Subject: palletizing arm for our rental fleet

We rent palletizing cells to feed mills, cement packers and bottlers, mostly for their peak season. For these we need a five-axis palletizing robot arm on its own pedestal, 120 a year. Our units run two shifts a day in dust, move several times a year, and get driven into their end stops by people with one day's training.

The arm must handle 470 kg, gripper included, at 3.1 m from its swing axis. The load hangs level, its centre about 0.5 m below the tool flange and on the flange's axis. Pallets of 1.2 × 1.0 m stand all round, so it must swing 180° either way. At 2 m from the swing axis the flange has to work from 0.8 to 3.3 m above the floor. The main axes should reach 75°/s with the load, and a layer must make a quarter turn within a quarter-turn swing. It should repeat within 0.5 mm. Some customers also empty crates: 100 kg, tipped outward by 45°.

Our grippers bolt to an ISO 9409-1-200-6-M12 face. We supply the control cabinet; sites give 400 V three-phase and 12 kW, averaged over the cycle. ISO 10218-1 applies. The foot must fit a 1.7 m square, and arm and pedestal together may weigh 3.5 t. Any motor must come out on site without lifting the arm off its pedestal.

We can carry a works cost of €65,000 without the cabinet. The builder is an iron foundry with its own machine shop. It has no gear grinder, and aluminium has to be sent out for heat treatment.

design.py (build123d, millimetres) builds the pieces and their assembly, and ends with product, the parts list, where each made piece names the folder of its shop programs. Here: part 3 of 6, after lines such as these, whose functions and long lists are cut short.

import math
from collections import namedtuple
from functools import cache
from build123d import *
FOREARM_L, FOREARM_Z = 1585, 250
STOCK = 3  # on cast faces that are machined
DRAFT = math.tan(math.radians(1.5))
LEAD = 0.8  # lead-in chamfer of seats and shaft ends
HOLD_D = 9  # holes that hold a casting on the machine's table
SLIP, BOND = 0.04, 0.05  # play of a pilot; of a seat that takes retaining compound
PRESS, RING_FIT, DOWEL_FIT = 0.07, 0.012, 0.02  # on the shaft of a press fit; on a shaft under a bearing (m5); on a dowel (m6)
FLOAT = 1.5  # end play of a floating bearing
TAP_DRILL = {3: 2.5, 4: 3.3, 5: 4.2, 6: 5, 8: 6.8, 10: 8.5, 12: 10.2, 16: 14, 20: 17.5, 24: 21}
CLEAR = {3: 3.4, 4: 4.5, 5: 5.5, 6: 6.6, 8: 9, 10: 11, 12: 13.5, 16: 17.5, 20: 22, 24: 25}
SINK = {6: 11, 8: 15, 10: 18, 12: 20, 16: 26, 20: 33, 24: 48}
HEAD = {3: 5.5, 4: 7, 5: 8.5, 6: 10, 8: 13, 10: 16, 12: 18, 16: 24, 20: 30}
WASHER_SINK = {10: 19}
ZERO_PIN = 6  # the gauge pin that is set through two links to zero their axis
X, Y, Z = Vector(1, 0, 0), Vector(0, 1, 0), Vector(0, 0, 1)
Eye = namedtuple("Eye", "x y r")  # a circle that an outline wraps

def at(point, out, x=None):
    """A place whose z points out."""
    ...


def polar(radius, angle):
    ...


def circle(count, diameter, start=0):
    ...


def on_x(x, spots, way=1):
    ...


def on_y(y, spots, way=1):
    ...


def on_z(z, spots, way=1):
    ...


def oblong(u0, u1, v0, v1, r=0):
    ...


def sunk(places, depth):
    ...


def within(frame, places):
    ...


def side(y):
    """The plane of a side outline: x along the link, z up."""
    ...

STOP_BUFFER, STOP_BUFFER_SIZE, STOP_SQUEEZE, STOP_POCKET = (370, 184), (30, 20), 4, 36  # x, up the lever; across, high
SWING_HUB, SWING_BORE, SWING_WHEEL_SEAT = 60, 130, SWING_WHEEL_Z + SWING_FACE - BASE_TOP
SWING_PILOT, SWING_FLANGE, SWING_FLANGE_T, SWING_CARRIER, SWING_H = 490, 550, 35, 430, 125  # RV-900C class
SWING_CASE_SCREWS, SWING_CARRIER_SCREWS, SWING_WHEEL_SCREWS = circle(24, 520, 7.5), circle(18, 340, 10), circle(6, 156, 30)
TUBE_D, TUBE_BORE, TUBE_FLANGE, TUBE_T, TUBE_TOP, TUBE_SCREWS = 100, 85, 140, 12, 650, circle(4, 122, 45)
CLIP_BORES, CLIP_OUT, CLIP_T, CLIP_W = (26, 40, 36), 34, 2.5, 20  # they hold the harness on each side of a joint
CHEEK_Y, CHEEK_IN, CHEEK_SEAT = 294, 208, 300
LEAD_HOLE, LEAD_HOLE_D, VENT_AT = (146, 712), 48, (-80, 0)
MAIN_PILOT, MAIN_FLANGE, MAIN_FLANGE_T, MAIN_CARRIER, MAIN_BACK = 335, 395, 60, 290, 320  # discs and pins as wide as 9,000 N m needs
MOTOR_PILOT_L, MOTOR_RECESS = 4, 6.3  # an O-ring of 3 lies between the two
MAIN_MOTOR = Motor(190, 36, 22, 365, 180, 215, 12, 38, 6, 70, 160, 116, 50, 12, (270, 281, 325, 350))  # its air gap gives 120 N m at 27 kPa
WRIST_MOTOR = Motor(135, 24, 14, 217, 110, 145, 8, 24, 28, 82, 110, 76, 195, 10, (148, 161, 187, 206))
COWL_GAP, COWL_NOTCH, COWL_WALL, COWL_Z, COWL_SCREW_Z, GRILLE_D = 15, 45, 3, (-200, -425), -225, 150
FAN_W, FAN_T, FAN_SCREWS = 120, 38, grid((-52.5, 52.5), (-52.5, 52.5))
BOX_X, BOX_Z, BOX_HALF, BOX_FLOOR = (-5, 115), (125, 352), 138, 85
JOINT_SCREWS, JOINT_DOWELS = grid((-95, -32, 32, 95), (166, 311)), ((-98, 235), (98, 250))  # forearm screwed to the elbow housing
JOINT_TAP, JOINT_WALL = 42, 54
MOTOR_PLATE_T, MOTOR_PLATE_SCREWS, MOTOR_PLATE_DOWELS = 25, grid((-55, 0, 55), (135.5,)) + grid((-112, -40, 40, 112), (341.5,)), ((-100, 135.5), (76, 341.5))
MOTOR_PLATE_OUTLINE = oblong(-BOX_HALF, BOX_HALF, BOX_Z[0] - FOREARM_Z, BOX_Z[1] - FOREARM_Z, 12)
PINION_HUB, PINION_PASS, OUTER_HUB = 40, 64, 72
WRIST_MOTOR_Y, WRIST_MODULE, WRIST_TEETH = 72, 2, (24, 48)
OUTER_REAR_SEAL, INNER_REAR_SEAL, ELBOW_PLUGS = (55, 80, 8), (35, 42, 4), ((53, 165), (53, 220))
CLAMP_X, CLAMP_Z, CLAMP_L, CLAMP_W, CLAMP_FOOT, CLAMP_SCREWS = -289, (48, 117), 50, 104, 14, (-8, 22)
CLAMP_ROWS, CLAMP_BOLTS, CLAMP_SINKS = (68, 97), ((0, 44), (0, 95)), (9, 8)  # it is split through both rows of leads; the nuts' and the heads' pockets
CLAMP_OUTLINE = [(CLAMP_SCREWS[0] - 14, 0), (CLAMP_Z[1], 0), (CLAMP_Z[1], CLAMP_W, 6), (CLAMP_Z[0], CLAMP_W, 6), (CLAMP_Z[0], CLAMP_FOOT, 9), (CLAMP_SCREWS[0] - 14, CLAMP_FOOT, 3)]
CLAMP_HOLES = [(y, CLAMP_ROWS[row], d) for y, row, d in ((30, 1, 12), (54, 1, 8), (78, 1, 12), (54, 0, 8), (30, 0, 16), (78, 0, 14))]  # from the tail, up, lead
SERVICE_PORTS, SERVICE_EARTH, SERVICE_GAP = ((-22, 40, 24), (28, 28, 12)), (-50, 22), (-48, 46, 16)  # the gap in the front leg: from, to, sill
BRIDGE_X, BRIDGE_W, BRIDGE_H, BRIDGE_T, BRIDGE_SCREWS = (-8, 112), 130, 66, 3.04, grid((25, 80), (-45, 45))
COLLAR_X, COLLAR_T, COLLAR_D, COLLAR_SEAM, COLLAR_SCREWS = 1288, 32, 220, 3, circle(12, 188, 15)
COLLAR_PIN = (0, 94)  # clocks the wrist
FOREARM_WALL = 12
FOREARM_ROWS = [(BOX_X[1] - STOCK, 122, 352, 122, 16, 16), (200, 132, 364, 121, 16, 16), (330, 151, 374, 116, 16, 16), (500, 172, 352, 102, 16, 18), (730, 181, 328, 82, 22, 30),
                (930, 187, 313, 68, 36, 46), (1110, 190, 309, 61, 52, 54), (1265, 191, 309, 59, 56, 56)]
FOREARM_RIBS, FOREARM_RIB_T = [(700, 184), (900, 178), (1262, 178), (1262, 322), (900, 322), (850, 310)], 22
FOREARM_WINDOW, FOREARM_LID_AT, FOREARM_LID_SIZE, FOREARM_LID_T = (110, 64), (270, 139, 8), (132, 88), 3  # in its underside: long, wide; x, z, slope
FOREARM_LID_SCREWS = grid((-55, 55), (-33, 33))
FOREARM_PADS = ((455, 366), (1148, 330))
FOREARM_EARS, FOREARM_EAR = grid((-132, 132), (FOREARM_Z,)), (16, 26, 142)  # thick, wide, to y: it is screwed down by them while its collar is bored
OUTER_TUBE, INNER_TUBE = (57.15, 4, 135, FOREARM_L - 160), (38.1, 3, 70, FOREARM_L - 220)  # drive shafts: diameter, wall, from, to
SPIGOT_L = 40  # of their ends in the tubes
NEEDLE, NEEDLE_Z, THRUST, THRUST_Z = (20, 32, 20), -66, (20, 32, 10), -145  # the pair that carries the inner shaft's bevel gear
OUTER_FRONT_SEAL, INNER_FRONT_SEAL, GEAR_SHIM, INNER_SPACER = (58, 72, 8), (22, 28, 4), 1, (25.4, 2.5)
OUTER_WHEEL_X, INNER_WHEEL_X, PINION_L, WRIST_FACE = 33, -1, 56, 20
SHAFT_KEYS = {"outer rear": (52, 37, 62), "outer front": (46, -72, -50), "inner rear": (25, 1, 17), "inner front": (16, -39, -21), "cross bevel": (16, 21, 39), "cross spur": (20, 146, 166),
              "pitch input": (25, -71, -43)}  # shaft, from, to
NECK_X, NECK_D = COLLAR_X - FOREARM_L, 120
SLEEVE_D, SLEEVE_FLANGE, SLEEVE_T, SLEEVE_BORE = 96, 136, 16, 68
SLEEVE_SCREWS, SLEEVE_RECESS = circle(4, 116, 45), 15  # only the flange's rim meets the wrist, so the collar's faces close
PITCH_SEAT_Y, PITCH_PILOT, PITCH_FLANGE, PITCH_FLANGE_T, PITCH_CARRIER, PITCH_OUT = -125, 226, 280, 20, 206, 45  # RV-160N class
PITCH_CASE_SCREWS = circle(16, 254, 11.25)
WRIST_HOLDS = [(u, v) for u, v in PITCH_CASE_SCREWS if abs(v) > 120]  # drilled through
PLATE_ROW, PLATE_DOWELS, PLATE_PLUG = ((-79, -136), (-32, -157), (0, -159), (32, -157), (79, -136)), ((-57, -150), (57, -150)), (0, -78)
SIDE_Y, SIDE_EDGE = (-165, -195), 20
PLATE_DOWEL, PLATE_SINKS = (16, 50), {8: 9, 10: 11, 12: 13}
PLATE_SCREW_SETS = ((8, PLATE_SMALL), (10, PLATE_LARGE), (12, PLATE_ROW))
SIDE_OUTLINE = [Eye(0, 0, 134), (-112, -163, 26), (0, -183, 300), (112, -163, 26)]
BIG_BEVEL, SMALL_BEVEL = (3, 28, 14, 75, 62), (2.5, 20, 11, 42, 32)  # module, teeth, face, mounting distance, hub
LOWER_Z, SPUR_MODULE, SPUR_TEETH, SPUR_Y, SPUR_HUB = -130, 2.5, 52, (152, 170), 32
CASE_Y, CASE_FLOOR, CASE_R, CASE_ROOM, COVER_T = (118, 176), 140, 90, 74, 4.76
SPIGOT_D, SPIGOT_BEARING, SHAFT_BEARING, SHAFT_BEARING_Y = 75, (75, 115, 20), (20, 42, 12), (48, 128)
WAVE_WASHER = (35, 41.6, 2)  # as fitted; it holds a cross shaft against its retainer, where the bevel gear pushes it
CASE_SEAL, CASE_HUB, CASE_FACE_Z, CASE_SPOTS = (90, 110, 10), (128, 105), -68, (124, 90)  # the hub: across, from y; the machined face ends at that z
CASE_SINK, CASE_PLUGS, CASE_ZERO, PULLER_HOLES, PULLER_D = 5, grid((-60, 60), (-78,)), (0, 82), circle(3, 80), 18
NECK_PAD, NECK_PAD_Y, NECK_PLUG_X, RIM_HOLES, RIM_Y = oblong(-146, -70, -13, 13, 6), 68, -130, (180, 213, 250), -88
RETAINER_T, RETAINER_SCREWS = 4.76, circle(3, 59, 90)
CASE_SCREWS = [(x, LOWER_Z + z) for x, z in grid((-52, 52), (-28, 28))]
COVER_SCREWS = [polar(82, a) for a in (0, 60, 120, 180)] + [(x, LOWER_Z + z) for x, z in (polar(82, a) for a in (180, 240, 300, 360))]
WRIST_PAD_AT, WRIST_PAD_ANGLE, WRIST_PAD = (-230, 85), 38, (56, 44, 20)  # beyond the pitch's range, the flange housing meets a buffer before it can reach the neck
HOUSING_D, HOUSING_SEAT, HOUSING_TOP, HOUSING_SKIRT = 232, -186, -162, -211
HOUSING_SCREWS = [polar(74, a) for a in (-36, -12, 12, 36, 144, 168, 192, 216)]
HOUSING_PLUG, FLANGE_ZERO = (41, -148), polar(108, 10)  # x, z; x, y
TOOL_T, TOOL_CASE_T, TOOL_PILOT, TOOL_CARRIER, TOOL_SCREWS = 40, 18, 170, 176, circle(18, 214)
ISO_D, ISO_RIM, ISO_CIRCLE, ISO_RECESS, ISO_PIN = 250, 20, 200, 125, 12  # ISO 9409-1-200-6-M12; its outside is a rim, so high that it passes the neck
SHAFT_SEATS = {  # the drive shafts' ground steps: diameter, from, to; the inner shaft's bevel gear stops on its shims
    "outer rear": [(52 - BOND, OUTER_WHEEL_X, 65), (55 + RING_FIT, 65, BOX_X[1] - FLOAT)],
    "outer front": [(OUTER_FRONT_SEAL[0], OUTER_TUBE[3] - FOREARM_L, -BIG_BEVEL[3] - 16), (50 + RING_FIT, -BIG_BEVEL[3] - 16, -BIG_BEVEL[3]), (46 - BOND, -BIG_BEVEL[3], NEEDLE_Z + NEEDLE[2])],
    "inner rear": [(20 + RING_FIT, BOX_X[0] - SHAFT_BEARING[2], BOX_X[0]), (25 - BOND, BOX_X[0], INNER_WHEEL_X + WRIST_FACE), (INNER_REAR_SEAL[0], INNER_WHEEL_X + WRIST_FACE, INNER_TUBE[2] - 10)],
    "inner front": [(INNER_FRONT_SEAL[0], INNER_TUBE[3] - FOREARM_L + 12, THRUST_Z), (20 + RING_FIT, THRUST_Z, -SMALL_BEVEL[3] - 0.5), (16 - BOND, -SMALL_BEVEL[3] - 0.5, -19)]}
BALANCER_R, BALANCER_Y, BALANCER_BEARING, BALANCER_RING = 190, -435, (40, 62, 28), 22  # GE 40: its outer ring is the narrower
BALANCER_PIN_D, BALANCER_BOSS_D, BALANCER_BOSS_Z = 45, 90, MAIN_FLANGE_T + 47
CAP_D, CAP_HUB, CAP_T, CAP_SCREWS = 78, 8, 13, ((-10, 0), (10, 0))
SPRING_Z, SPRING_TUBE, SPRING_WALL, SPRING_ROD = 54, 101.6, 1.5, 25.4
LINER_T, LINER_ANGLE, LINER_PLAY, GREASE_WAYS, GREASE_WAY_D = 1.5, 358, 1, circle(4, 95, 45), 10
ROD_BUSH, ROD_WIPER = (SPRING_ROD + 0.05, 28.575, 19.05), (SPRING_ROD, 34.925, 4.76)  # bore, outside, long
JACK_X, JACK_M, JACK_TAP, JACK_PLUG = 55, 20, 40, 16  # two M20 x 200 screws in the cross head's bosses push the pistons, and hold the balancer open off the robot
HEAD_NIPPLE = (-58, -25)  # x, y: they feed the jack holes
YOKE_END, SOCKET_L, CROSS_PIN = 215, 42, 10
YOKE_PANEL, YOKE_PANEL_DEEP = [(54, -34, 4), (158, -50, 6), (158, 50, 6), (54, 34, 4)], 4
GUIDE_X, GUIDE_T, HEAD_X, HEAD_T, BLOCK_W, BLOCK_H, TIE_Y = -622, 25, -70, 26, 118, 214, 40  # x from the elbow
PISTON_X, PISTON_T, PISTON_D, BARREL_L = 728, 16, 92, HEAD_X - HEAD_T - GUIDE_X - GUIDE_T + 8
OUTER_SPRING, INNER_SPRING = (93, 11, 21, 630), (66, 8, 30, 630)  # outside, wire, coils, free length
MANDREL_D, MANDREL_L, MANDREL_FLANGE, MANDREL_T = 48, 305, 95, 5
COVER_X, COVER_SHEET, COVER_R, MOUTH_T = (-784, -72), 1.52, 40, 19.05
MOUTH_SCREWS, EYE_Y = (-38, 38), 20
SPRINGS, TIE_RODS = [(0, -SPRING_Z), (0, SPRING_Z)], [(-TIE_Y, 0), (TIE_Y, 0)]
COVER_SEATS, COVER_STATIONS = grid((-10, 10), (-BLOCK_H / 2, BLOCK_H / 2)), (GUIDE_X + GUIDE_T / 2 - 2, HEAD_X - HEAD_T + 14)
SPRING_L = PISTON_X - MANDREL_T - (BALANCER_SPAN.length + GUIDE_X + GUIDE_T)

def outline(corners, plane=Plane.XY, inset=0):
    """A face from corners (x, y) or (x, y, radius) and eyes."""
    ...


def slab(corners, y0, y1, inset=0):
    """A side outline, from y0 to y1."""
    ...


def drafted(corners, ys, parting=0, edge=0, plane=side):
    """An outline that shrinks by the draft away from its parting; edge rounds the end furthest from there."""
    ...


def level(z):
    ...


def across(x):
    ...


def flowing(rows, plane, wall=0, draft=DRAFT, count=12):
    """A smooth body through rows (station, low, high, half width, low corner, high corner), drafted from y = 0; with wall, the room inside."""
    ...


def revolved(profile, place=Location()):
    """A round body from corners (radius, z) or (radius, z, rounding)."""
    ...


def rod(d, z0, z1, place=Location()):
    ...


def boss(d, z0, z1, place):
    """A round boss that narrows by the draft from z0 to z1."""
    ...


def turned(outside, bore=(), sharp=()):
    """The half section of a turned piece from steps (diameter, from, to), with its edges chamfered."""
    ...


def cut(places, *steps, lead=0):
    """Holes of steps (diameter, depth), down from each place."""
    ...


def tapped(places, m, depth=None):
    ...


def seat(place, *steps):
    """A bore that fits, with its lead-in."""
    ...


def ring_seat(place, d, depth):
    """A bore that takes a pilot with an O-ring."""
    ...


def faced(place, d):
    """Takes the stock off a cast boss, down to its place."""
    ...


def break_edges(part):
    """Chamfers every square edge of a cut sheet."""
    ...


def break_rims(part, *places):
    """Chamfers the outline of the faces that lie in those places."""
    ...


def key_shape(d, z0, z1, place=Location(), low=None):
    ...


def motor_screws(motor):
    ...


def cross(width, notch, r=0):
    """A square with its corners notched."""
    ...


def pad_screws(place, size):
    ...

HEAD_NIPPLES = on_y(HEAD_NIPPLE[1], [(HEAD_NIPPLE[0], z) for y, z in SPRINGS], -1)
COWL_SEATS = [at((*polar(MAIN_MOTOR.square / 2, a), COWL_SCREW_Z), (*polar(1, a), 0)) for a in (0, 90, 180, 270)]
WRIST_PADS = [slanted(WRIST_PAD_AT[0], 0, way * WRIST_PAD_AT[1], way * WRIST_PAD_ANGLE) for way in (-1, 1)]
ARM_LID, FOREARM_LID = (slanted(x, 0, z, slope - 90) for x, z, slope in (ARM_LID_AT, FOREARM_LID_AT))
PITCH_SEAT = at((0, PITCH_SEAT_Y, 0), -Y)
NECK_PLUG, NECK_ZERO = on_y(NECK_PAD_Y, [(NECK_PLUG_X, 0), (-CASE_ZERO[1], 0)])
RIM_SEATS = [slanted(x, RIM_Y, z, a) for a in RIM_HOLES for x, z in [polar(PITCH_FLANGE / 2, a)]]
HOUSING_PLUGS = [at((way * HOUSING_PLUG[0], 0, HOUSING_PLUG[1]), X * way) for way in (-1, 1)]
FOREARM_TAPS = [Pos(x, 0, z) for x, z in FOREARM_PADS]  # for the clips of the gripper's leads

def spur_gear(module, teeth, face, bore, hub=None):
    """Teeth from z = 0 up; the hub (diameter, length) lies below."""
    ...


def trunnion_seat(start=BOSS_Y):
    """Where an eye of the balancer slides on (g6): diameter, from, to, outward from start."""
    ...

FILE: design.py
def make_motor_plate():
    """x across the forearm, y up it, z toward the motors."""
    centre = lambda spots: [(u, v - FOREARM_Z) for u, v in spots]
    with BuildPart() as part:
        extrude(outline(MOTOR_PLATE_OUTLINE), MOTOR_PLATE_T, dir=Z)
        for way in (-1, 1):
            motor = Pos(way * WRIST_MOTOR_Y, 0, MOTOR_PLATE_T)
            seat(motor, (WRIST_MOTOR.pilot, MOTOR_RECESS), (PINION_PASS, MOTOR_PLATE_T))
            tapped(within(motor, on_z(0, motor_screws(WRIST_MOTOR))), 8)
        seat(at((0, 0, 0), -Z), (SHAFT_BEARING[1], SHAFT_BEARING[2] + FLOAT), (34, SHAFT_BEARING[2] + 2 * FLOAT))
        cut(on_z(MOTOR_PLATE_T, centre(MOTOR_PLATE_SCREWS)), (CLEAR[8], MOTOR_PLATE_T))
        cut(on_z(0, centre([(-u, v) for u, v in MOTOR_PLATE_DOWELS]), -1), (8, 14))
    return part.part


def clamp_layer(low, high):
    """The clamp grips the wrist's leads side by side on the tail: they are laid in row by row, and two screws squeeze each by 0.5. y up, z across the robot."""
    with BuildPart() as part:
        extrude(outline(CLAMP_OUTLINE, Plane.YZ), CLAMP_L / 2, both=True)
        add([rod(d - 0.5, -CLAMP_L, CLAMP_L, at((0, up, z), X)) for z, up, d in CLAMP_HOLES], mode=Mode.SUBTRACT)
        cut(on_y(CLAMP_Z[1], CLAMP_BOLTS), (11, CLAMP_SINKS[1]), (CLEAR[5], CLAMP_Z[1] - CLAMP_Z[0]))
        add([hexagon(8.4, 0, CLAMP_SINKS[0]).moved(place) for place in on_y(CLAMP_Z[0], CLAMP_BOLTS)], mode=Mode.SUBTRACT)
        cut(on_z(CLAMP_FOOT, [(0, z) for z in CLAMP_SCREWS]), (CLEAR[8], CLAMP_FOOT))
        add(slab(oblong(-CLAMP_L, CLAMP_L, 0, CLAMP_W), low, high), mode=Mode.INTERSECT)
    return part.part


def make_harness_clamp():
    return clamp_layer(-CLAMP_Z[0], CLAMP_ROWS[0])


def make_clamp_bar():
    return clamp_layer(*CLAMP_ROWS)


def make_clamp_cap():
    return clamp_layer(CLAMP_ROWS[1], CLAMP_Z[1])


def make_service_bracket():
    """A channel on top of the gear room: the gripper's plug and air line end in its rear leg, and their mates come through the front one."""
    (x0, x1), t = BRIDGE_X, BRIDGE_T
    with BuildPart() as part:
        add(slab([(x0, BRIDGE_H), (x0, 0, 2 * t), (x1, 0, 2 * t), (x1, BRIDGE_H), (x1 - t, BRIDGE_H), (x1 - t, t, t), (x0 + t, t, t), (x0 + t, BRIDGE_H)], -BRIDGE_W / 2, BRIDGE_W / 2))
        cut(on_z(t, BRIDGE_SCREWS), (CLEAR[6], t))
        for y, z, d in SERVICE_PORTS:
            cut(on_x(x0, [(y, z)], -1), (d + 0.5, t))
        cut(on_x(x0, [SERVICE_EARTH], -1), (CLEAR[8], t))
        extrude(outline(oblong(*SERVICE_GAP, BRIDGE_H + 20, 8), Plane.YZ.offset(x1)), t, dir=-X, mode=Mode.SUBTRACT)
    return part.part


def lid_pad():
    long, wide = FOREARM_LID_SIZE
    return drafted(oblong(-long / 2 - 2, long / 2 + 2, -11, 0, 1.5), (-wide / 2, 0, wide / 2))


@cache
def forearm_shell():
    collar = at((COLLAR_X, 0, FOREARM_Z), X)
    with BuildPart() as part:
        add(flowing(FOREARM_ROWS, across, count=16))
        add(drafted(FOREARM_RIBS, (-FOREARM_RIB_T / 2, 0, FOREARM_RIB_T / 2)))
        add(revolved([(0, -COLLAR_T - 16), (56, -COLLAR_T - 16), (76, -COLLAR_T - 2), (COLLAR_D / 2, -COLLAR_T - 1), (COLLAR_D / 2, STOCK + 3), (0, STOCK + 3)], collar))
        for way in (-1, 1):
            split(bisect_by=Plane((COLLAR_X + STOCK + 2, 0, 0), z_dir=(-1, way * DRAFT, 0)))
        add([drafted(oblong(x - 20, x + 20, z - 30, z, 5), (-18, 0, 18)) for x, z in FOREARM_PADS])
        add(FOREARM_LID * lid_pad())
        thick, wide, out = FOREARM_EAR
        ear = oblong(BOX_X[1] - STOCK, BOX_X[1] + thick, FOREARM_Z - wide / 2, FOREARM_Z + wide / 2, 2)
        add([drafted(ear, (way * 110, way * out), way * 110) for way in (-1, 1)])
    return part.part


@cache
def forearm_room():
    x, (long, wide) = FOREARM_LID_AT[0], FOREARM_WINDOW
    with BuildPart() as part:
        add(flowing(FOREARM_ROWS, across, FOREARM_WALL, count=16))
        split(bisect_by=Plane.YZ.offset(BOX_X[1] + JOINT_WALL))
        split(bisect_by=Plane.YZ.offset(COLLAR_X - 60), keep=Keep.BOTTOM)
        add(rod(80, BOX_X[1] - 90, COLLAR_X + 90, at((0, 0, FOREARM_Z), X)))
        extrude(outline(oblong(x - long / 2, x + long / 2, -wide / 2, wide / 2, 30), level(80)), 110, dir=Z)
    return part.part


def make_forearm():
    collar = at((COLLAR_X, 0, FOREARM_Z), X)
    with BuildPart() as part:
        add(forearm_shell())
        add(forearm_room(), mode=Mode.SUBTRACT)
        split(bisect_by=Plane.YZ.offset(BOX_X[1]))
        split(bisect_by=Plane.YZ.offset(COLLAR_X), keep=Keep.BOTTOM)
        tapped(on_x(BOX_X[1], JOINT_SCREWS, -1), 16, JOINT_TAP)
        tapped(FOREARM_TAPS, 8, 10)
        cut(within(FOREARM_LID, on_z(0, FOREARM_LID_SCREWS)), (5, 13), (TAP_DRILL[5], 22))
        cut(on_x(BOX_X[1], FOREARM_EARS, -1), (HOLD_D, FOREARM_EAR[0]))
        cut(on_x(BOX_X[1], JOINT_DOWELS, -1), (12, 16))
        seat(collar, (SLEEVE_FLANGE, SLEEVE_T / 2))
        tapped(within(collar, on_z(-SLEEVE_T / 2, SLEEVE_SCREWS)), 6, 16)
        cut(on_x(COLLAR_X, [(COLLAR_PIN[0], FOREARM_Z + COLLAR_PIN[1])]), (10, 15))
        add(revolved([(80, -COLLAR_T), (120, -COLLAR_T), (120, -COLLAR_T - 6), (80, -COLLAR_T - 6)], collar), mode=Mode.SUBTRACT)
        cut(within(collar, on_z(0, COLLAR_SCREWS)), (CLEAR[12], COLLAR_T))
        break_rims(part, collar, at((COLLAR_X - COLLAR_T, 0, 0), -X))
    return part.part


def make_forearm_lid():
    """Its underside follows the draft of its pad."""
    long, wide = FOREARM_LID_SIZE
    with BuildPart() as part:
        extrude(outline(oblong(-long / 2, long / 2, -wide / 2, wide / 2, 11), level(FOREARM_LID_T)), 2 * FOREARM_LID_T, dir=-Z)
        chamfer(part.edges().group_by(Axis.Z)[-1], 1)
        add(lid_pad(), mode=Mode.SUBTRACT)
        cut(on_z(FOREARM_LID_T, FOREARM_LID_SCREWS), (CLEAR[5], 2 * FOREARM_LID_T))
    return part.part


# Two concentric drive shafts: tubes with welded ends, whose seats are ground in line after welding; z along the forearm from the elbow
def tube(d, wall, z0, z1):
    with BuildPart() as part:
        with BuildSketch(level(z0)):
            Circle(d / 2)
            Circle(d / 2 - wall, mode=Mode.SUBTRACT)
        extrude(amount=z1 - z0)
    return part.part


def make_outer_tube():
    return tube(*OUTER_TUBE[:2], 0, OUTER_TUBE[3] - OUTER_TUBE[2])


def make_inner_tube():
    return tube(*INNER_TUBE[:2], 0, INNER_TUBE[3] - INNER_TUBE[2])


def shaft(steps, bore=(), keys=()):
    with BuildPart() as part:
        revolve(turned(steps, bore), Axis.Z)
        add([key_shape(*key) for key in keys], mode=Mode.SUBTRACT)
    return part.part


def make_outer_rear_end():
    start, seal = OUTER_TUBE[2], OUTER_WHEEL_X + INNER_REAR_SEAL[2]
    return shaft([*SHAFT_SEATS["outer rear"], (62, BOX_X[1] - FLOAT, start), (49, start, start + SPIGOT_L)], [(INNER_REAR_SEAL[1], OUTER_WHEEL_X, seal), (41, seal, start + SPIGOT_L)], [SHAFT_KEYS["outer rear"]])


def make_outer_front_end():
    """z from the wrist's centre."""
    end = OUTER_TUBE[3] - FOREARM_L
    return shaft([(49, end - SPIGOT_L, end), *SHAFT_SEATS["outer front"]], [(INNER_FRONT_SEAL[1], end - SPIGOT_L, THRUST_Z), (THRUST[1] + BOND, THRUST_Z, NEEDLE_Z + NEEDLE[2])], [SHAFT_KEYS["outer front"]])


def make_inner_rear_end():
    start = INNER_TUBE[2]
    return shaft([*SHAFT_SEATS["inner rear"], (38, start - 10, start), (32, start, start + SPIGOT_L)], keys=[SHAFT_KEYS["inner rear"]])


def make_inner_front_end():
    """z from the wrist's centre."""
    end = INNER_TUBE[3] - FOREARM_L
    return shaft([(32, end - SPIGOT_L, end), (38, end, end + 12), *SHAFT_SEATS["inner front"]], keys=[SHAFT_KEYS["inner front"]])


def make_inner_spacer():
    """Between the inner rings of the inner shaft's two front bearings."""
    return tube(*INNER_SPACER, THRUST_Z + THRUST[2], NEEDLE_Z)


def make_wrist_pinion():
    return spur_gear(WRIST_MODULE, WRIST_TEETH[0], WRIST_FACE + 2, WRIST_MOTOR.shaft, (PINION_HUB, PINION_L - WRIST_FACE - 2))


def make_outer_wheel():
    return spur_gear(WRIST_MODULE, WRIST_TEETH[1], WRIST_FACE, SHAFT_KEYS["outer rear"][0], (OUTER_HUB, 12))


def make_inner_wheel():
    return spur_gear(WRIST_MODULE, WRIST_TEETH[1], WRIST_FACE, SHAFT_KEYS["inner rear"][0])


# ================================================================ wrist
def make_pinion_sleeve():
    """Screwed to the forearm, it centres the wrist and carries the outer shaft's front bearing and seal"""
    start, back = NECK_X - SLEEVE_T / 2, -BIG_BEVEL[3]
    shoulder = back - 16 - GEAR_SHIM
    seal = shoulder - OUTER_FRONT_SEAL[2] - 1
    with BuildPart() as part:
        revolve(turned([(SLEEVE_FLANGE - SLIP, start, start + SLEEVE_T), (SLEEVE_D - SLIP, start + SLEEVE_T, NECK_X + 55), (SLEEVE_D - 2, NECK_X + 55, back)],
                       [(SLEEVE_BORE, start, seal), (OUTER_FRONT_SEAL[1], seal, shoulder), (80 + BOND, shoulder, back)]), Axis.Z)
        cut(on_z(start + SLEEVE_T, SLEEVE_SCREWS), (CLEAR[6], SLEEVE_T))
    return part.part


@cache
def wrist_body_shell():
    neck, axis = at((0, 0, 0), X), at((0, 0, 0), Y)
    with BuildPart() as part:
        add(revolved([(0, NECK_X - STOCK), (COLLAR_D / 2 - STOCK - COLLAR_SEAM, NECK_X - STOCK), (COLLAR_D / 2, NECK_X + COLLAR_SEAM), (COLLAR_D / 2, NECK_X + COLLAR_T), (84, NECK_X + COLLAR_T + 4), (70, NECK_X + 52), (NECK_D / 2, NECK_X + 80), (NECK_D / 2, -10), (0, -10)], neck))
        add(revolved([(0, PITCH_SEAT_Y - STOCK), (PITCH_FLANGE / 2, PITCH_SEAT_Y - STOCK), (PITCH_FLANGE / 2, -72), (128, -60), (90, -56), (80, -46), (80, 62), (70, 74), (56, 80), (49, 92),
                      (48, CASE_FLOOR + 2 * STOCK), (0, CASE_FLOOR + 2 * STOCK)], axis))
        for way in (-1, 1):
            split(bisect_by=Plane((0, CASE_FLOOR + STOCK, 0), z_dir=(0, -1, way * DRAFT)))
        add(slab(NECK_PAD, 50, NECK_PAD_Y))
        for way in (-1, 1):
            (x, z), (u, v) = WRIST_PAD_AT, polar(WRIST_PAD[0] / 2 + 2, WRIST_PAD_ANGLE + 90)
            rib = slab([(x + u, way * (z + v)), (x - u, way * (z - v)), (x - u, way * 52), (NECK_X + 20, way * 52), (NECK_X + 20, way * (z + v))], -18, 18)
            add(rib & drafted(oblong(NECK_X, 0, -17, 17), (0, way * COLLAR_D), plane=level))
    return part.part


@cache
def wrist_body_room():
    with BuildPart() as part:
        add(revolved([(0, NECK_X - 70), (SLEEVE_D / 2 - STOCK, NECK_X - 70), (SLEEVE_D / 2 - STOCK, NECK_X + 52), (50, NECK_X + 58), (50, -20), (0, -20)], at((0, 0, 0), X)))
        add(revolved([(0, -190), (PITCH_PILOT / 2 - STOCK, -190), (PITCH_PILOT / 2 - STOCK, -78), (52, -76), (52, -56), (62, -46), (62, 52), (54, 61), (38, 63), (32, 57), (32, 43), (15, 43), (15, 190), (0, 190)], at((0, 0, 0), Y)))
    return part.part


def bearing_post(z):
    """The end of a post that carries a cross shaft: spigot, bearing bore and the retainer's holes."""
    top, r = at((0, CASE_FLOOR, z), Y), (SPIGOT_D + RING_FIT) / 2
    low = CASE_FLOOR - SPIGOT_BEARING[2]
    add(revolved([(r, low - CASE_FLOOR), (60, low - CASE_FLOOR), (60, 10), (0, 10), (0, 0), (r - LEAD, 0), (r, -LEAD)], top), mode=Mode.SUBTRACT)
    seat(top, (SHAFT_BEARING[1], CASE_FLOOR - SHAFT_BEARING_Y[0] + WAVE_WASHER[2]), (36, CASE_FLOOR - 30))
    tapped(within(top, on_z(0, RETAINER_SCREWS)), 5)


def make_wrist_body():
    collar = at((NECK_X, 0, 0), -X)
    with BuildPart() as part:
        add(wrist_body_shell())
        add(wrist_body_room(), mode=Mode.SUBTRACT)
        split(bisect_by=Plane.YZ.offset(NECK_X))
        seat(collar, (SLEEVE_FLANGE, SLEEVE_RECESS), (SLEEVE_D, 58))
        cut(within(collar, on_z(0, COLLAR_SCREWS)), (12, 24), (TAP_DRILL[12], COLLAR_T + 6))
        cut(on_x(NECK_X, [COLLAR_PIN], -1), (10, 17))
        split(bisect_by=side(PITCH_SEAT_Y), keep=Keep.BOTTOM)
        ring_seat(PITCH_SEAT, PITCH_PILOT, 46)
        cut(within(PITCH_SEAT, on_z(0, PITCH_CASE_SCREWS)), (10, 20), (TAP_DRILL[10], 25))
        cut(within(PITCH_SEAT, on_z(0, WRIST_HOLDS)), (TAP_DRILL[10], 70))
        bearing_post(0)
        r, top = CASE_SEAL[0] / 2, CASE_FLOOR - SPIGOT_BEARING[2]
        add(revolved([(r, CASE_HUB[1] - 1), (60, CASE_HUB[1] - 1), (60, top), (r - LEAD, top), (r, top - LEAD)], at((0, 0, 0), Y)), mode=Mode.SUBTRACT)
        cut([NECK_PLUG], (10, 22))
        cut([NECK_ZERO], (ZERO_PIN, 10))
        tapped(RIM_SEATS, 8, 12)
        tapped([screw for place in WRIST_PADS for screw in pad_screws(place, WRIST_PAD)], 5)
    return part.part


@cache
def side_plate_casting():
    with BuildPart() as part:
        faces = [outline(SIDE_OUTLINE, side(y), inset) for y, inset in ((SIDE_Y[0] + STOCK, 0), (SIDE_Y[0] - 12, 0.5), (SIDE_Y[1] + 4, SIDE_EDGE - 8), (SIDE_Y[1], SIDE_EDGE))]
        loft(faces, ruled=True)
    return part.part


def make_side_plate():
    thick = SIDE_Y[0] - SIDE_Y[1]
    with BuildPart() as part:
        add(side_plate_casting())
        split(bisect_by=side(SIDE_Y[0]))
        break_rims(part, at((0, SIDE_Y[0], 0), Y))
        seat(at((0, SIDE_Y[0], 0), Y), (PITCH_CARRIER, 5))
        for m, spots in PLATE_SCREW_SETS:
            cut(on_y(SIDE_Y[1], spots, -1), (SINK[m], PLATE_SINKS[m]), (CLEAR[m], thick))
        cut(on_y(SIDE_Y[0], PLATE_DOWELS), (PLATE_DOWEL[0], thick))
        cut(on_y(SIDE_Y[1], [PLATE_PLUG], -1), (SINK[10], 5), (10, thick))
    return part.part


def case_outline(r):
    return [Eye(0, 0, r), Eye(0, LOWER_Z, r)]


@cache
def gear_case_shell():
    with BuildPart() as part:
        add(drafted(case_outline(CASE_R + 1), (CASE_Y[1] + STOCK, CASE_Y[0] - STOCK), CASE_Y[1] + STOCK))
        add(boss(CASE_HUB[0], CASE_Y[0], CASE_HUB[1], at((0, 0, 0), Y)))
    return part.part


@cache
def gear_case_room():
    with BuildPart() as part:
        add(drafted(case_outline(CASE_ROOM), (CASE_Y[1] + STOCK, CASE_FLOOR + STOCK), CASE_Y[1] + STOCK))
        add([boss(d - 2 * STOCK, 0, -60, at((0, CASE_FLOOR + 5, z), Y)) for d, z in ((CASE_SEAL[1], 0), (SPIGOT_D, LOWER_Z))])
    return part.part


def make_gear_case():
    """The far side plate"""
    with BuildPart() as part:
        add(gear_case_shell())
        add(gear_case_room(), mode=Mode.SUBTRACT)
        add(slab(oblong(-100, 100, LOWER_Z - 100, CASE_FACE_Z), CASE_Y[0] - 2 * STOCK, CASE_Y[0]), mode=Mode.SUBTRACT)
        split(bisect_by=side(CASE_Y[1]))
        break_rims(part, at((0, CASE_Y[1], 0), Y))
        for place, d in zip(on_y(CASE_FLOOR, [(0, 0), (0, LOWER_Z)]), CASE_SPOTS):
            faced(place, d)
        seat(at((0, CASE_FLOOR, 0), Y), (SPIGOT_BEARING[1], SPIGOT_BEARING[2] + FLOAT), (CASE_SEAL[1], 40))
        cut(on_y(CASE_FLOOR + STOCK, CASE_PLUGS), (10, 30))
        cut(on_y(CASE_Y[1], [CASE_ZERO]), (ZERO_PIN, 70))
        seat(at((0, CASE_Y[0], LOWER_Z), -Y), (SPIGOT_D + SLIP, 30))
        cut(on_y(CASE_FLOOR + STOCK, CASE_SCREWS), (WASHER_SINK[10], CASE_SINK), (CLEAR[10], 30))
        tapped(on_y(CASE_Y[1], COVER_SCREWS), 5)
    return part.part


def make_gear_cover():
    with BuildPart() as part:
        extrude(outline(case_outline(CASE_R)), COVER_T, dir=Z)
        break_edges(part)
        cut(on_z(COVER_T, COVER_SCREWS), (CLEAR[5], COVER_T))
        cut(on_z(COVER_T, [CASE_ZERO]), (ZERO_PIN + 1, COVER_T))
    return part.part


def make_bearing_retainer():
    with BuildPart() as part:
        add(rod(SPIGOT_D + 9, 0, RETAINER_T))
        cut(on_z(RETAINER_T, [(0, 0)]), (36, RETAINER_T))
        cut(on_z(RETAINER_T, RETAINER_SCREWS), (CLEAR[5], RETAINER_T))
    return part.part


def make_cross_shaft():
    """z from the middle of the wrist; a bevel gear on one end, a spur gear on the other."""
    inner, outer = SHAFT_BEARING_Y[0] + SHAFT_BEARING[2], SHAFT_BEARING_Y[1]
    shoulder = SMALL_BEVEL[3] + GEAR_SHIM
    return shaft([(16 - BOND, 19, shoulder), (20 + RING_FIT, shoulder, inner), (25, inner, outer), (20 + RING_FIT, outer, CASE_FLOOR), (20 - BOND, CASE_FLOOR, SPUR_Y[1])],
                 keys=[SHAFT_KEYS["cross bevel"], SHAFT_KEYS["cross spur"]])


def make_wrist_spur():
    """Its holes take a puller's hooks."""
    face = SPUR_Y[1] - SPUR_Y[0]
    with BuildPart() as part:
        add(spur_gear(SPUR_MODULE, SPUR_TEETH, face, SHAFT_KEYS["cross spur"][0], (SPUR_HUB, SPUR_Y[0] - CASE_FLOOR)))
        cut(on_z(face, PULLER_HOLES), (PULLER_D, face))
    return part.part


@cache
def flange_housing_casting():
    r, post = HOUSING_D / 2, at((0, 0, LOWER_Z), Y)
    with BuildPart() as part:
        add(slab(oblong(-98, 98, -174, -112, 8), SIDE_Y[0] - STOCK, -62))
        add(rod(PITCH_FLANGE + 10, -180, -40, at((0, 0, 0), Y)), mode=Mode.SUBTRACT)
        add(revolved([(0, HOUSING_TOP + 2), (r - 16, HOUSING_TOP + 2), (r, HOUSING_TOP - 14), (r, HOUSING_SKIRT), (r - 14, HOUSING_SKIRT), (r - 15, HOUSING_SEAT - 4 - STOCK), (0, HOUSING_SEAT - 4 - STOCK)]))
        add(revolved([(0, -46), (30, -46), (42, -34), (42, CASE_FLOOR + STOCK), (0, CASE_FLOOR + STOCK)], post))
        add(slab(oblong(-68, 68, -172, -90, 10), 80, CASE_Y[0] + STOCK))
        add(slab(oblong(-HOUSING_PLUG[0], HOUSING_PLUG[0], -170, LOWER_Z), -36, 90))
        add([revolved([(0, -34), (26, -34), (32, -28), (32, 43), (15, 43), (15, 150), (0, 150)], post), rod(64, -200, LOWER_Z)], mode=Mode.SUBTRACT)
    return part.part


def make_flange_housing():
    with BuildPart() as part:
        add(flange_housing_casting())
        split(bisect_by=side(SIDE_Y[0]), keep=Keep.BOTTOM)
        tapped(on_y(SIDE_Y[0], PLATE_ROW, -1), 12, 26)
        cut(on_y(SIDE_Y[0], PLATE_DOWELS, -1), (PLATE_DOWEL[0], PLATE_DOWEL[1] / 2 + 2))
        add(slab(oblong(-80, 80, -185, -75), CASE_Y[0], CASE_FLOOR + 10) - rod(SPIGOT_D, 0, 200, at((0, 0, LOWER_Z), Y)), mode=Mode.SUBTRACT)
        bearing_post(LOWER_Z)
        tapped(on_y(CASE_Y[0], CASE_SCREWS), 10)
        faced(at((0, 0, HOUSING_SEAT - 4), -Z), HOUSING_D - 34)
        seat(at((0, 0, HOUSING_SEAT - 4), -Z), (TOOL_CARRIER, 4))
        cut(on_z(HOUSING_TOP + 2, HOUSING_SCREWS), (SINK[12], 2), (CLEAR[12], 30))
        cut(HOUSING_PLUGS, (10, 16))
        cut(on_z(HOUSING_TOP, [FLANGE_ZERO]), (ZERO_PIN, 60))
    return part.part


def make_tool_flange():
    """z up from the tool face: ISO 9409-1-200-6-M12."""
    with BuildPart() as part:
        revolve(turned([(ISO_D, 0, ISO_RIM), (HOUSING_D, ISO_RIM, TOOL_T)], [(ISO_RECESS, 0, 8), (0, 8, TOOL_T)]), Axis.Z)
        seat(Pos(0, 0, TOOL_T), (TOOL_PILOT, 21))
        tapped(on_z(0, circle(6, ISO_CIRCLE, 30), -1), 12, 22)
        cut(on_z(0, [(ISO_CIRCLE / 2, 0)], -1), (ISO_PIN, 12))
        tapped(on_z(TOOL_T, TOOL_SCREWS), 8, 15)
    return part.part


# ================================================================ balancer
def balancer_eye():
    seat(at((0, -EYE_Y, 0), -Y), (BALANCER_BEARING[1] + BOND, EYE_Y + BALANCER_RING / 2), (56, 2 * EYE_Y))


@cache
def yoke_casting():
    with BuildPart() as part:
        add(drafted([Eye(0, 0, 42), (YOKE_END - SOCKET_L, -66, 8), (YOKE_END - 6, -66, 4), (YOKE_END - 6, 66, 4), (YOKE_END - SOCKET_L, 66, 8)], (3 - EYE_Y, 0, EYE_Y - 3)))
        add([boss(80, 0, way * (EYE_Y + STOCK), at((0, 0, 0), Y)) for way in (-1, 1)])
        add([revolved([(0, -SOCKET_L - 12), (18, -SOCKET_L - 10), (22, -SOCKET_L), (22, STOCK - 1), (0, STOCK)], place) for place in on_x(YOKE_END, SPRINGS)])
        add([drafted(YOKE_PANEL, (way * EYE_Y, way * (EYE_Y - 3 - YOKE_PANEL_DEEP)), way * EYE_Y) for way in (-1, 1)], mode=Mode.SUBTRACT)
    return part.part


def make_yoke():
    with BuildPart() as part:
        add(yoke_casting())
        for way in (-1, 1):
            faced(at((0, way * EYE_Y, 0), Y * way), 90)
        balancer_eye()
        split(bisect_by=Plane.YZ.offset(YOKE_END), keep=Keep.BOTTOM)
        for place in on_x(YOKE_END, SPRINGS):
            seat(place, (SPRING_ROD + 0.1, SOCKET_L - 2))
        cut(on_y(-22, [(YOKE_END - 20, z) for y, z in SPRINGS], -1), (CROSS_PIN, 44))
    return part.part


def make_spring_rod():
    """z from the yoke's pin."""
    with BuildPart() as part:
        add(rod(SPRING_ROD, YOKE_END - SOCKET_L + 2, PISTON_X))
        cut([at((SPRING_ROD / 2, 0, YOKE_END - 20), X)], (CROSS_PIN, SPRING_ROD))
        tapped(on_z(PISTON_X, [(0, 0)]), 16, 36)
    return part.part


def make_piston():
    with BuildPart() as part:
        revolve(turned([(PISTON_D, 0, PISTON_T)], [(CLEAR[16], 0, PISTON_T)]), Axis.Z)
    return part.part


def make_spring_mandrel():
    """Keeps the inner spring straight; its flange seats both springs and guides the piston in its tube. z from the piston"""
    r, bore, hub = MANDREL_D / 2, (SPRING_ROD + 0.4) / 2, 12
    with BuildPart() as part:
        add(revolved([(bore, 0), (MANDREL_FLANGE / 2, 0), (MANDREL_FLANGE / 2, MANDREL_T), (r, MANDREL_T), (r, MANDREL_L - 8), (r - 3, MANDREL_L), (bore, MANDREL_L),
                      (bore, MANDREL_L - hub), (r - 3, MANDREL_L - 2 * hub), (r - 3, 2 * hub), (bore, hub)]))
        cut(on_z(MANDREL_T, GREASE_WAYS), (GREASE_WAY_D, MANDREL_T))
    return part.part


def make_spring_tube():
    return tube(SPRING_TUBE, SPRING_WALL, 0, BARREL_L)

def make_spring_liner():
    """A split sleeve that lies against the tube's bore"""
    r = SPRING_TUBE / 2 - SPRING_WALL
    with BuildPart() as part:
        revolve(outline(oblong(r - LINER_T, r, 0, BARREL_L - LINER_PLAY), Plane.XZ), Axis.Z, LINER_ANGLE)
    return part.part


def make_outer_spring():
    return tube(*OUTER_SPRING[:2], 0, SPRING_L)


def make_inner_spring():
    return tube(*INNER_SPRING[:2], 0, SPRING_L)


BLOCK_OUTLINE = oblong(-BLOCK_W / 2, BLOCK_W / 2, -BLOCK_H / 2, BLOCK_H / 2, COVER_R)


def make_guide_block():
    """x across the robot, z along the rods."""
    with BuildPart() as part:
        extrude(outline(BLOCK_OUTLINE), GUIDE_T, dir=Z)
        for place in on_z(GUIDE_T, SPRINGS):
            add(rod(SPRING_TUBE + 0.3, -4, 0, place) - rod(SPRING_TUBE - 8, -4, 0, place), mode=Mode.SUBTRACT)
            seat(place, (ROD_BUSH[1], GUIDE_T))
        for place in on_z(0, SPRINGS, -1):
            seat(place, ROD_WIPER[1:])
        cut(on_z(GUIDE_T, TIE_RODS), (CLEAR[12], GUIDE_T))
        tapped([at((u, v, GUIDE_T / 2 - 2), Y * math.copysign(1, v)) for u, v in COVER_SEATS], 5)
    return part.part


@cache
def cross_head_casting():
    with BuildPart() as part:
        extrude(outline(BLOCK_OUTLINE, Plane.YZ.offset(HEAD_X - HEAD_T - STOCK)), HEAD_T + STOCK, dir=X)
        add([revolved([(0, HEAD_X - 5), (25, HEAD_X - 5), (25, -40), (22, -38), (21, JACK_X - 5), (17, JACK_X), (0, JACK_X)], place) for place in on_x(0, SPRINGS)])
        add(slab(oblong(HEAD_X - 5, 20, -SPRING_Z, SPRING_Z), -9, 9))
        add([boss(84, 0, way * (EYE_Y + STOCK), at((0, 0, 0), Y)) for way in (-1, 1)])
    return part.part


def make_cross_head():
    back = HEAD_X - HEAD_T
    with BuildPart() as part:
        add(cross_head_casting())
        for way in (-1, 1):
            faced(at((0, way * EYE_Y, 0), Y * way), 88)
        balancer_eye()
        split(bisect_by=Plane.YZ.offset(back))
        cut(on_x(back, SPRINGS, -1), (SPRING_TUBE + 0.3, 4), (28, 24))
        cut(on_x(JACK_X, SPRINGS), (JACK_M, JACK_TAP), (TAP_DRILL[JACK_M], JACK_X - back))
        cut(HEAD_NIPPLES, (6, 10), (TAP_DRILL[6], -HEAD_NIPPLE[1]))
        tapped(on_x(back, TIE_RODS, -1), 12, 18)
        tapped([at((back + 14, u, v), Z * math.copysign(1, v)) for u, v in COVER_SEATS], 5)
    return part.part


def make_balancer_cover():
    """One half; the other is the same piece, turned over."""
    w, h, t = BLOCK_W / 2, BLOCK_H / 2, COVER_SHEET
    section = [(-0.5, h + t), (-w - t, h + t, COVER_R + t), (-w - t, -h - t, COVER_R + t), (-0.5, -h - t), (-0.5, -h), (-w, -h, COVER_R), (-w, h, COVER_R), (-0.5, h)]
    with BuildPart() as part:
        extrude(outline(section, Plane.YZ.offset(COVER_X[0])), COVER_X[1] - COVER_X[0], dir=X)
        break_edges(part)
        cut([at((x, -10, way * (h + t)), Z * way) for x in COVER_STATIONS for way in (-1, 1)], (CLEAR[5], t))
        cut(on_y(-w - t, [(COVER_X[0] + MOUTH_T / 2, z) for z in MOUTH_SCREWS], -1), (CLEAR[5], t))
    return part.part


def make_cover_mouth():
    """Closes the cover round the yoke, which slides through it."""
    with BuildPart() as part:
        extrude(outline(BLOCK_OUTLINE), MOUTH_T, dir=Z)
        extrude(outline(oblong(-27, 27, -82, 82, 20)), MOUTH_T, dir=Z, mode=Mode.SUBTRACT)
        tapped([at((way * BLOCK_W / 2, v, MOUTH_T / 2), X * way) for v in MOUTH_SCREWS for way in (-1, 1)], 5, 13)
    return part.part


def make_balancer_pin():
    """z outward from the cheek's seat."""
    d, shoulder, end = trunnion_seat(CHEEK_SEAT)
    with BuildPart() as part:
        revolve(turned([(BALANCER_PIN_D + PRESS, MAIN_FLANGE_T + 2, BALANCER_BOSS_Z), (50, BALANCER_BOSS_Z, shoulder), (d, shoulder, end)]), Axis.Z)
        tapped(on_z(end, CAP_SCREWS), 8)
    return part.part


def make_pin_cap():
    """Its hub clamps the bearing's inner ring, and its brim shields the yoke's eye."""
    with BuildPart() as part:
        revolve(turned([(50, 0, CAP_HUB), (CAP_D, CAP_HUB, CAP_T)]), Axis.Z)
        cut(on_z(CAP_T, CAP_SCREWS), (CLEAR[8], CAP_T))
    return part.part


def make_end_washer():
    with BuildPart() as part:
        revolve(turned([(50, 0, 6)], [(CLEAR[12], 0, 6)]), Axis.Z)
    return part.part


# ================================================================ bought parts
def hexagon(flats, z0, z1):
    return Solid.extrude(outline(circle(6, flats / math.cos(math.pi / 6)), level(z0)), Z * (z1 - z0))


def shank(m, length):
    return [(0, -length), (m / 2 - 0.5, -length), (m / 2, 0.5 - length), (m / 2, 0)]


@cache
def cap_screw(m, length):
    r = HEAD[m] / 2
    return revolved(shank(m, length) + [(r, 0), (r, 0.9 * m), (r - 0.1 * m, m), (0, m)]) - hexagon(0.82 * m, 0.45 * m, m)


@cache
def button_screw(m, length):
    r = {4: 3.8, 5: 4.75, 6: 5.25, 8: 7}[m]
    return revolved(shank(m, length) + [(r, 0), (r, 0.08 * m), (0.8 * r, 0.33 * m), (0.47 * r, 0.55 * m), (0, 0.55 * m)]) - hexagon(0.6 * m, 0.2 * m, m)


@cache
def sunk_screw(m, length):
    head = 0.62 * m
    return revolved(shank(m, length)[:-1] + [(m / 2, -head), (m / 2 + head, 0), (0, 0)]) - hexagon(0.62 * m, -0.45 * m, 0)


@cache
def hex_bolt(m, length):
    return revolved(shank(m, length) + [(0, 0)]) + hexagon(1.5 * m, 0, 0.625 * m)


@cache
def nut(m, flats, high):
    return hexagon(flats, 0, high) - rod(m, 0, high)


@cache
def ring(bore, outside, high):
    return revolved([(bore / 2, 0), (outside / 2, 0), (outside / 2, high), (bore / 2, high)])


@cache
def dowel(d, length):
    return revolved([(0, 0), (0.4 * d, 0), (d / 2, d / 10), (d / 2, length - d / 10), (0.4 * d, length), (0, length)])


@cache
def diamond_pin(d, length, start, end):
    """A dowel relieved from start to end, so that only two lands, on +y and -y, locate."""
    lands = [(0.32 * d, 0), *(polar((d - DOWEL_FIT) / 2, a) for a in (81, 99)), (-0.32 * d, 0), *(polar((d - DOWEL_FIT) / 2, a) for a in (261, 279))]
    return dowel(d + DOWEL_FIT, length) - (rod(2 * d, start, end) - Solid.extrude(outline(lands, level(start)), Z * (end - start)))


@cache
def stud(m, length):
    return rod(m, -length, 0)


@cache
def o_ring(bore, cord):
    return Solid.make_torus((bore + cord) / 2, cord / 2)


@cache
def key(d, z0, z1):
    return key_shape(d, z0, z1)


@cache
def plug(m, length, head, high):
    return revolved(shank(m, length) + [(head / 2, 0), (head / 2, high), (0, high)]) - hexagon(m / 2, -2, high)


@cache
def standoff():
    return hexagon(8, 0, COWL_GAP) + rod(5, -8, 0) - rod(5, COWL_GAP - 10, COWL_GAP)


def raceway(bore, outside, wide, play, inset):
    r, deep = (bore + 0.32 * (outside - bore)) / 2 + play, 0.04 * (outside - bore)
    return [(r, inset), (r, 0.25 * wide), (r - deep, 0.35 * wide), (r - deep, 0.65 * wide), (r, 0.75 * wide), (r, wide - inset)]


@cache
def inner_ring(bore, outside, wide):
    return revolved([(bore / 2, wide), (bore / 2, 0), *raceway(bore, outside, wide, 0, 0)])


@cache
def outer_ring(bore, outside, wide):
    """With the rolling elements and seals."""
    r1, r2 = (outside - 0.3 * (outside - bore)) / 2, outside / 2
    return revolved([(r1, 0.3), (r1, 0), (r2, 0), (r2, wide), (r1, wide), (r1, wide - 0.3), *raceway(bore, outside, wide, 0.03, 0.3)[::-1]])


def ball_ring(inner):
    """The inner or the outer ring of a spherical plain bearing."""
    bore, outside, wide = BALANCER_BEARING
    r, high = (26.5, wide) if inner else (26.52, BALANCER_RING)
    low, top = (Vector(math.sqrt(r * r - high * high / 4), 0, (wide + way * high) / 2) for way in (-1, 1))
    corners = [top, *(Vector(bore / 2 if inner else outside / 2, 0, p.Z) for p in (top, low)), low]
    section = Wire([Edge.make_three_point_arc(low, (r, 0, wide / 2), top), *(Edge.make_line(a, b) for a, b in zip(corners, corners[1:]))])
    return Solid.revolve(Face(section), 360, Axis.Z)


@cache
def grommet(hole, length):
    r = hole / 2
    return revolved([(r - 3, 0.5 - length), (r - 2.5, -length), (r - 0.5, -length), (r, 0.5 - length), (r, 0), (r + 4, 0), (r + 4, 3), (r - 1, 3), (r - 3, 1)])


@cache
def clip(bore):
    """Its tab lies on z = 0, round the screw; the leads run along x."""
    eye = at((0, CLIP_OUT, bore / 2 + CLIP_T), X)
    with BuildPart() as part:
        extrude(outline(oblong(-CLIP_W / 2, CLIP_W / 2, -10, CLIP_OUT)), CLIP_T, dir=Z)
        add(rod(bore + 2 * CLIP_T - 0.2, -CLIP_W / 2, CLIP_W / 2, eye))
        add([rod(bore + 0.1, -CLIP_W, CLIP_W, eye), rod(8.4, 0, CLIP_T)], mode=Mode.SUBTRACT)
    return part.part


def band_clip(out, wide, high):
    """A clip for the flat sleeve, which lies along its tab or stands on it."""
    eye = lambda wall, long: Solid.extrude(outline(oblong(out - wide / 2 - wall, out + wide / 2 + wall, CLIP_T - wall, CLIP_T + high + wall, 6 + wall), Plane.YZ.offset(-long / 2)), X * long)
    with BuildPart() as part:
        extrude(outline(oblong(-CLIP_W / 2, CLIP_W / 2, -10, out)), CLIP_T, dir=Z)
        add(eye(CLIP_T - 0.1, CLIP_W))
        add([eye(0.05, 2 * CLIP_W), rod(8.4, 0, CLIP_T)], mode=Mode.SUBTRACT)
    return part.part


@cache
def buffer_pad(long, wide, high, m):
    with BuildPart() as part:
        extrude(outline(oblong(-long / 2, long / 2, -wide / 2, wide / 2, 4)), high, dir=Z)
        cut(sunk(pad_screws(Location(), (long,)), -high), (HEAD[m] + 1.5, high - m), (CLEAR[m], high))
    return part.part


def round_buffer():
    return rod(STOP_BUFFER_SIZE[0], 0, STOP_BUFFER_SIZE[1]) - rod(8, 0, 12)


def grease_nipple():
    return revolved(shank(6, 6) + [(2, 0), (2, 6), (3.2, 7.5), (3.2, 9), (2, 10.5), (0, 10.5)]) + hexagon(7, 0, 3)


def motor_stations(motor):
    """Along the shaft: the stator's ends, the wall behind it, the brake's and the encoder's backs."""
    return [-motor.flange - 8, *(-back for back in motor.backs)]


def motor_plugs(motor):
    return [at((u, -motor.square / 2 - 28, -motor.plugs), -Y) for u in (-0.14 * motor.square, 0.14 * motor.square)]  # power, encoder


@cache
def motor_housing(motor):
    """z along the shaft from the flange's face."""
    front, back, wall, brake, encoder = motor_stations(motor)
    half = motor.square / 2
    with BuildPart() as part:
        extrude(outline(oblong(-half, half, -half, half, 10)), motor.flange, dir=-Z)
        extrude(outline(cross(motor.square, motor.notch, 4)), motor.length, dir=-Z)
        add(rod(motor.pilot - SLIP, 0, MOTOR_PILOT_L))
        add([revolved([(0, -30), (15, -30), (15, -16), (13, -16), (13, 0), (0, 0)], place) for place in motor_plugs(motor)])
        add([rod(motor.stator, back, front), rod(motor.stator - 8, encoder - 4, wall), rod(motor.shaft + 7.1, wall, MOTOR_PILOT_L)], mode=Mode.SUBTRACT)
        cut(on_z(0, motor_screws(motor)), (CLEAR[motor.screw], motor.flange))
        if motor is MAIN_MOTOR:
            cut(COWL_SEATS, (5, 12))
    return part.part


def motor_stator(motor):
    front, back = motor_stations(motor)[:2]
    r0, r1 = motor.rotor / 2 + 0.8, motor.stator / 2
    return revolved([(r0, front - 16), (r0 + 3, front - 2), (r1 - 6, front - 2), (r1, front - 16), (r1, back + 16), (r1 - 6, back + 2), (r0 + 3, back + 2), (r0, back + 16)])


def motor_rotor(motor):
    front, back, wall, brake, encoder = motor_stations(motor)
    d = motor.shaft + 7
    with BuildPart() as part:
        revolve(turned([(12, encoder, brake), (d - 15, brake, wall), (d, wall, back + 16), (motor.rotor, back + 16, front - 16), (d, front - 16, motor.collar), (motor.shaft, motor.collar, motor.reach)]), Axis.Z)
        add(key_shape(motor.shaft, motor.reach - 48, motor.reach - 3))
        cut(on_z(motor.reach, [(0, 0)]), (motor.tap, 26))
    return part.part


def motor_brake(motor):
    wall, brake = motor_stations(motor)[2:4]
    return rod(motor.stator - 14, brake, wall) - rod(motor.shaft - 7.9, brake, wall)


def motor_encoder(motor):
    brake, encoder = motor_stations(motor)[3:]
    return rod(58, encoder, brake) - [rod(12.1, encoder, brake), rod(motor.shaft, brake - 1, brake)]


def fan():
    half = FAN_W / 2
    with BuildPart() as part:
        extrude(outline(oblong(-half, half, -half, half, 6)), FAN_T, dir=Z)
        cut(on_z(FAN_T, [(0, 0)]), (FAN_W - 6, FAN_T))
        add(rod(48, 0, FAN_T - 2))
        add([Rot(0, 0, 360 * k / 7) * Pos(40, 0, FAN_T / 2) * Rot(40, 0, 0) * Solid.make_box(36, 30, 2, Plane((-18, -15, -1))) & rod(FAN_W - 4, 0, FAN_T) for k in range(7)])
        cut(on_z(0, FAN_SCREWS, -1), (4, 16))
    return part.part


def ring_groove(d, z):
    """For an O-ring of 4 on a pilot."""
    add(rod(d + 2, z - 2.7, z + 2.7) - rod(d - 6, z - 2.7, z + 2.7), mode=Mode.SUBTRACT)


def swing_case():
    with BuildPart() as part:
        revolve(turned([(SWING_PILOT - SLIP, -25, 0), (SWING_FLANGE, 0, SWING_FLANGE_T), (SWING_PILOT, SWING_FLANGE_T, 105)], [(SWING_CARRIER + 0.06, -25, 105)]), Axis.Z)
        ring_groove(SWING_PILOT, -12)
        cut(on_z(SWING_FLANGE_T, SWING_CASE_SCREWS), (CLEAR[12], SWING_FLANGE_T))
    return part.part


def swing_carrier():
    with BuildPart() as part:
        revolve(turned([(SWING_CARRIER - SLIP, -5, SWING_H)], [(132, -5, 59.95), (170.1, 59.95, 80.05), (132, 80.05, 102), (TUBE_D + 4, 102, SWING_H)]), Axis.Z)
        cut(on_z(SWING_H, SWING_CARRIER_SCREWS), (16, 32))
        cut(on_z(SWING_H, [VENT_AT]), (14, 50))
    return part.part


def swing_input():
    low, seat_, top = (SWING_WHEEL_SEAT + z for z in (-20, 0, 18))
    with BuildPart() as part:
        revolve(turned([(SWING_BORE - SLIP, low, seat_), (180, seat_, top), (131.9, top, 60), (170, 60, 80), (131.9, 80, 100)], [(TUBE_D + 4, low, 100)]), Axis.Z)
        cut(on_z(SWING_WHEEL_SEAT, SWING_WHEEL_SCREWS, -1), (8, 18))
    return part.part
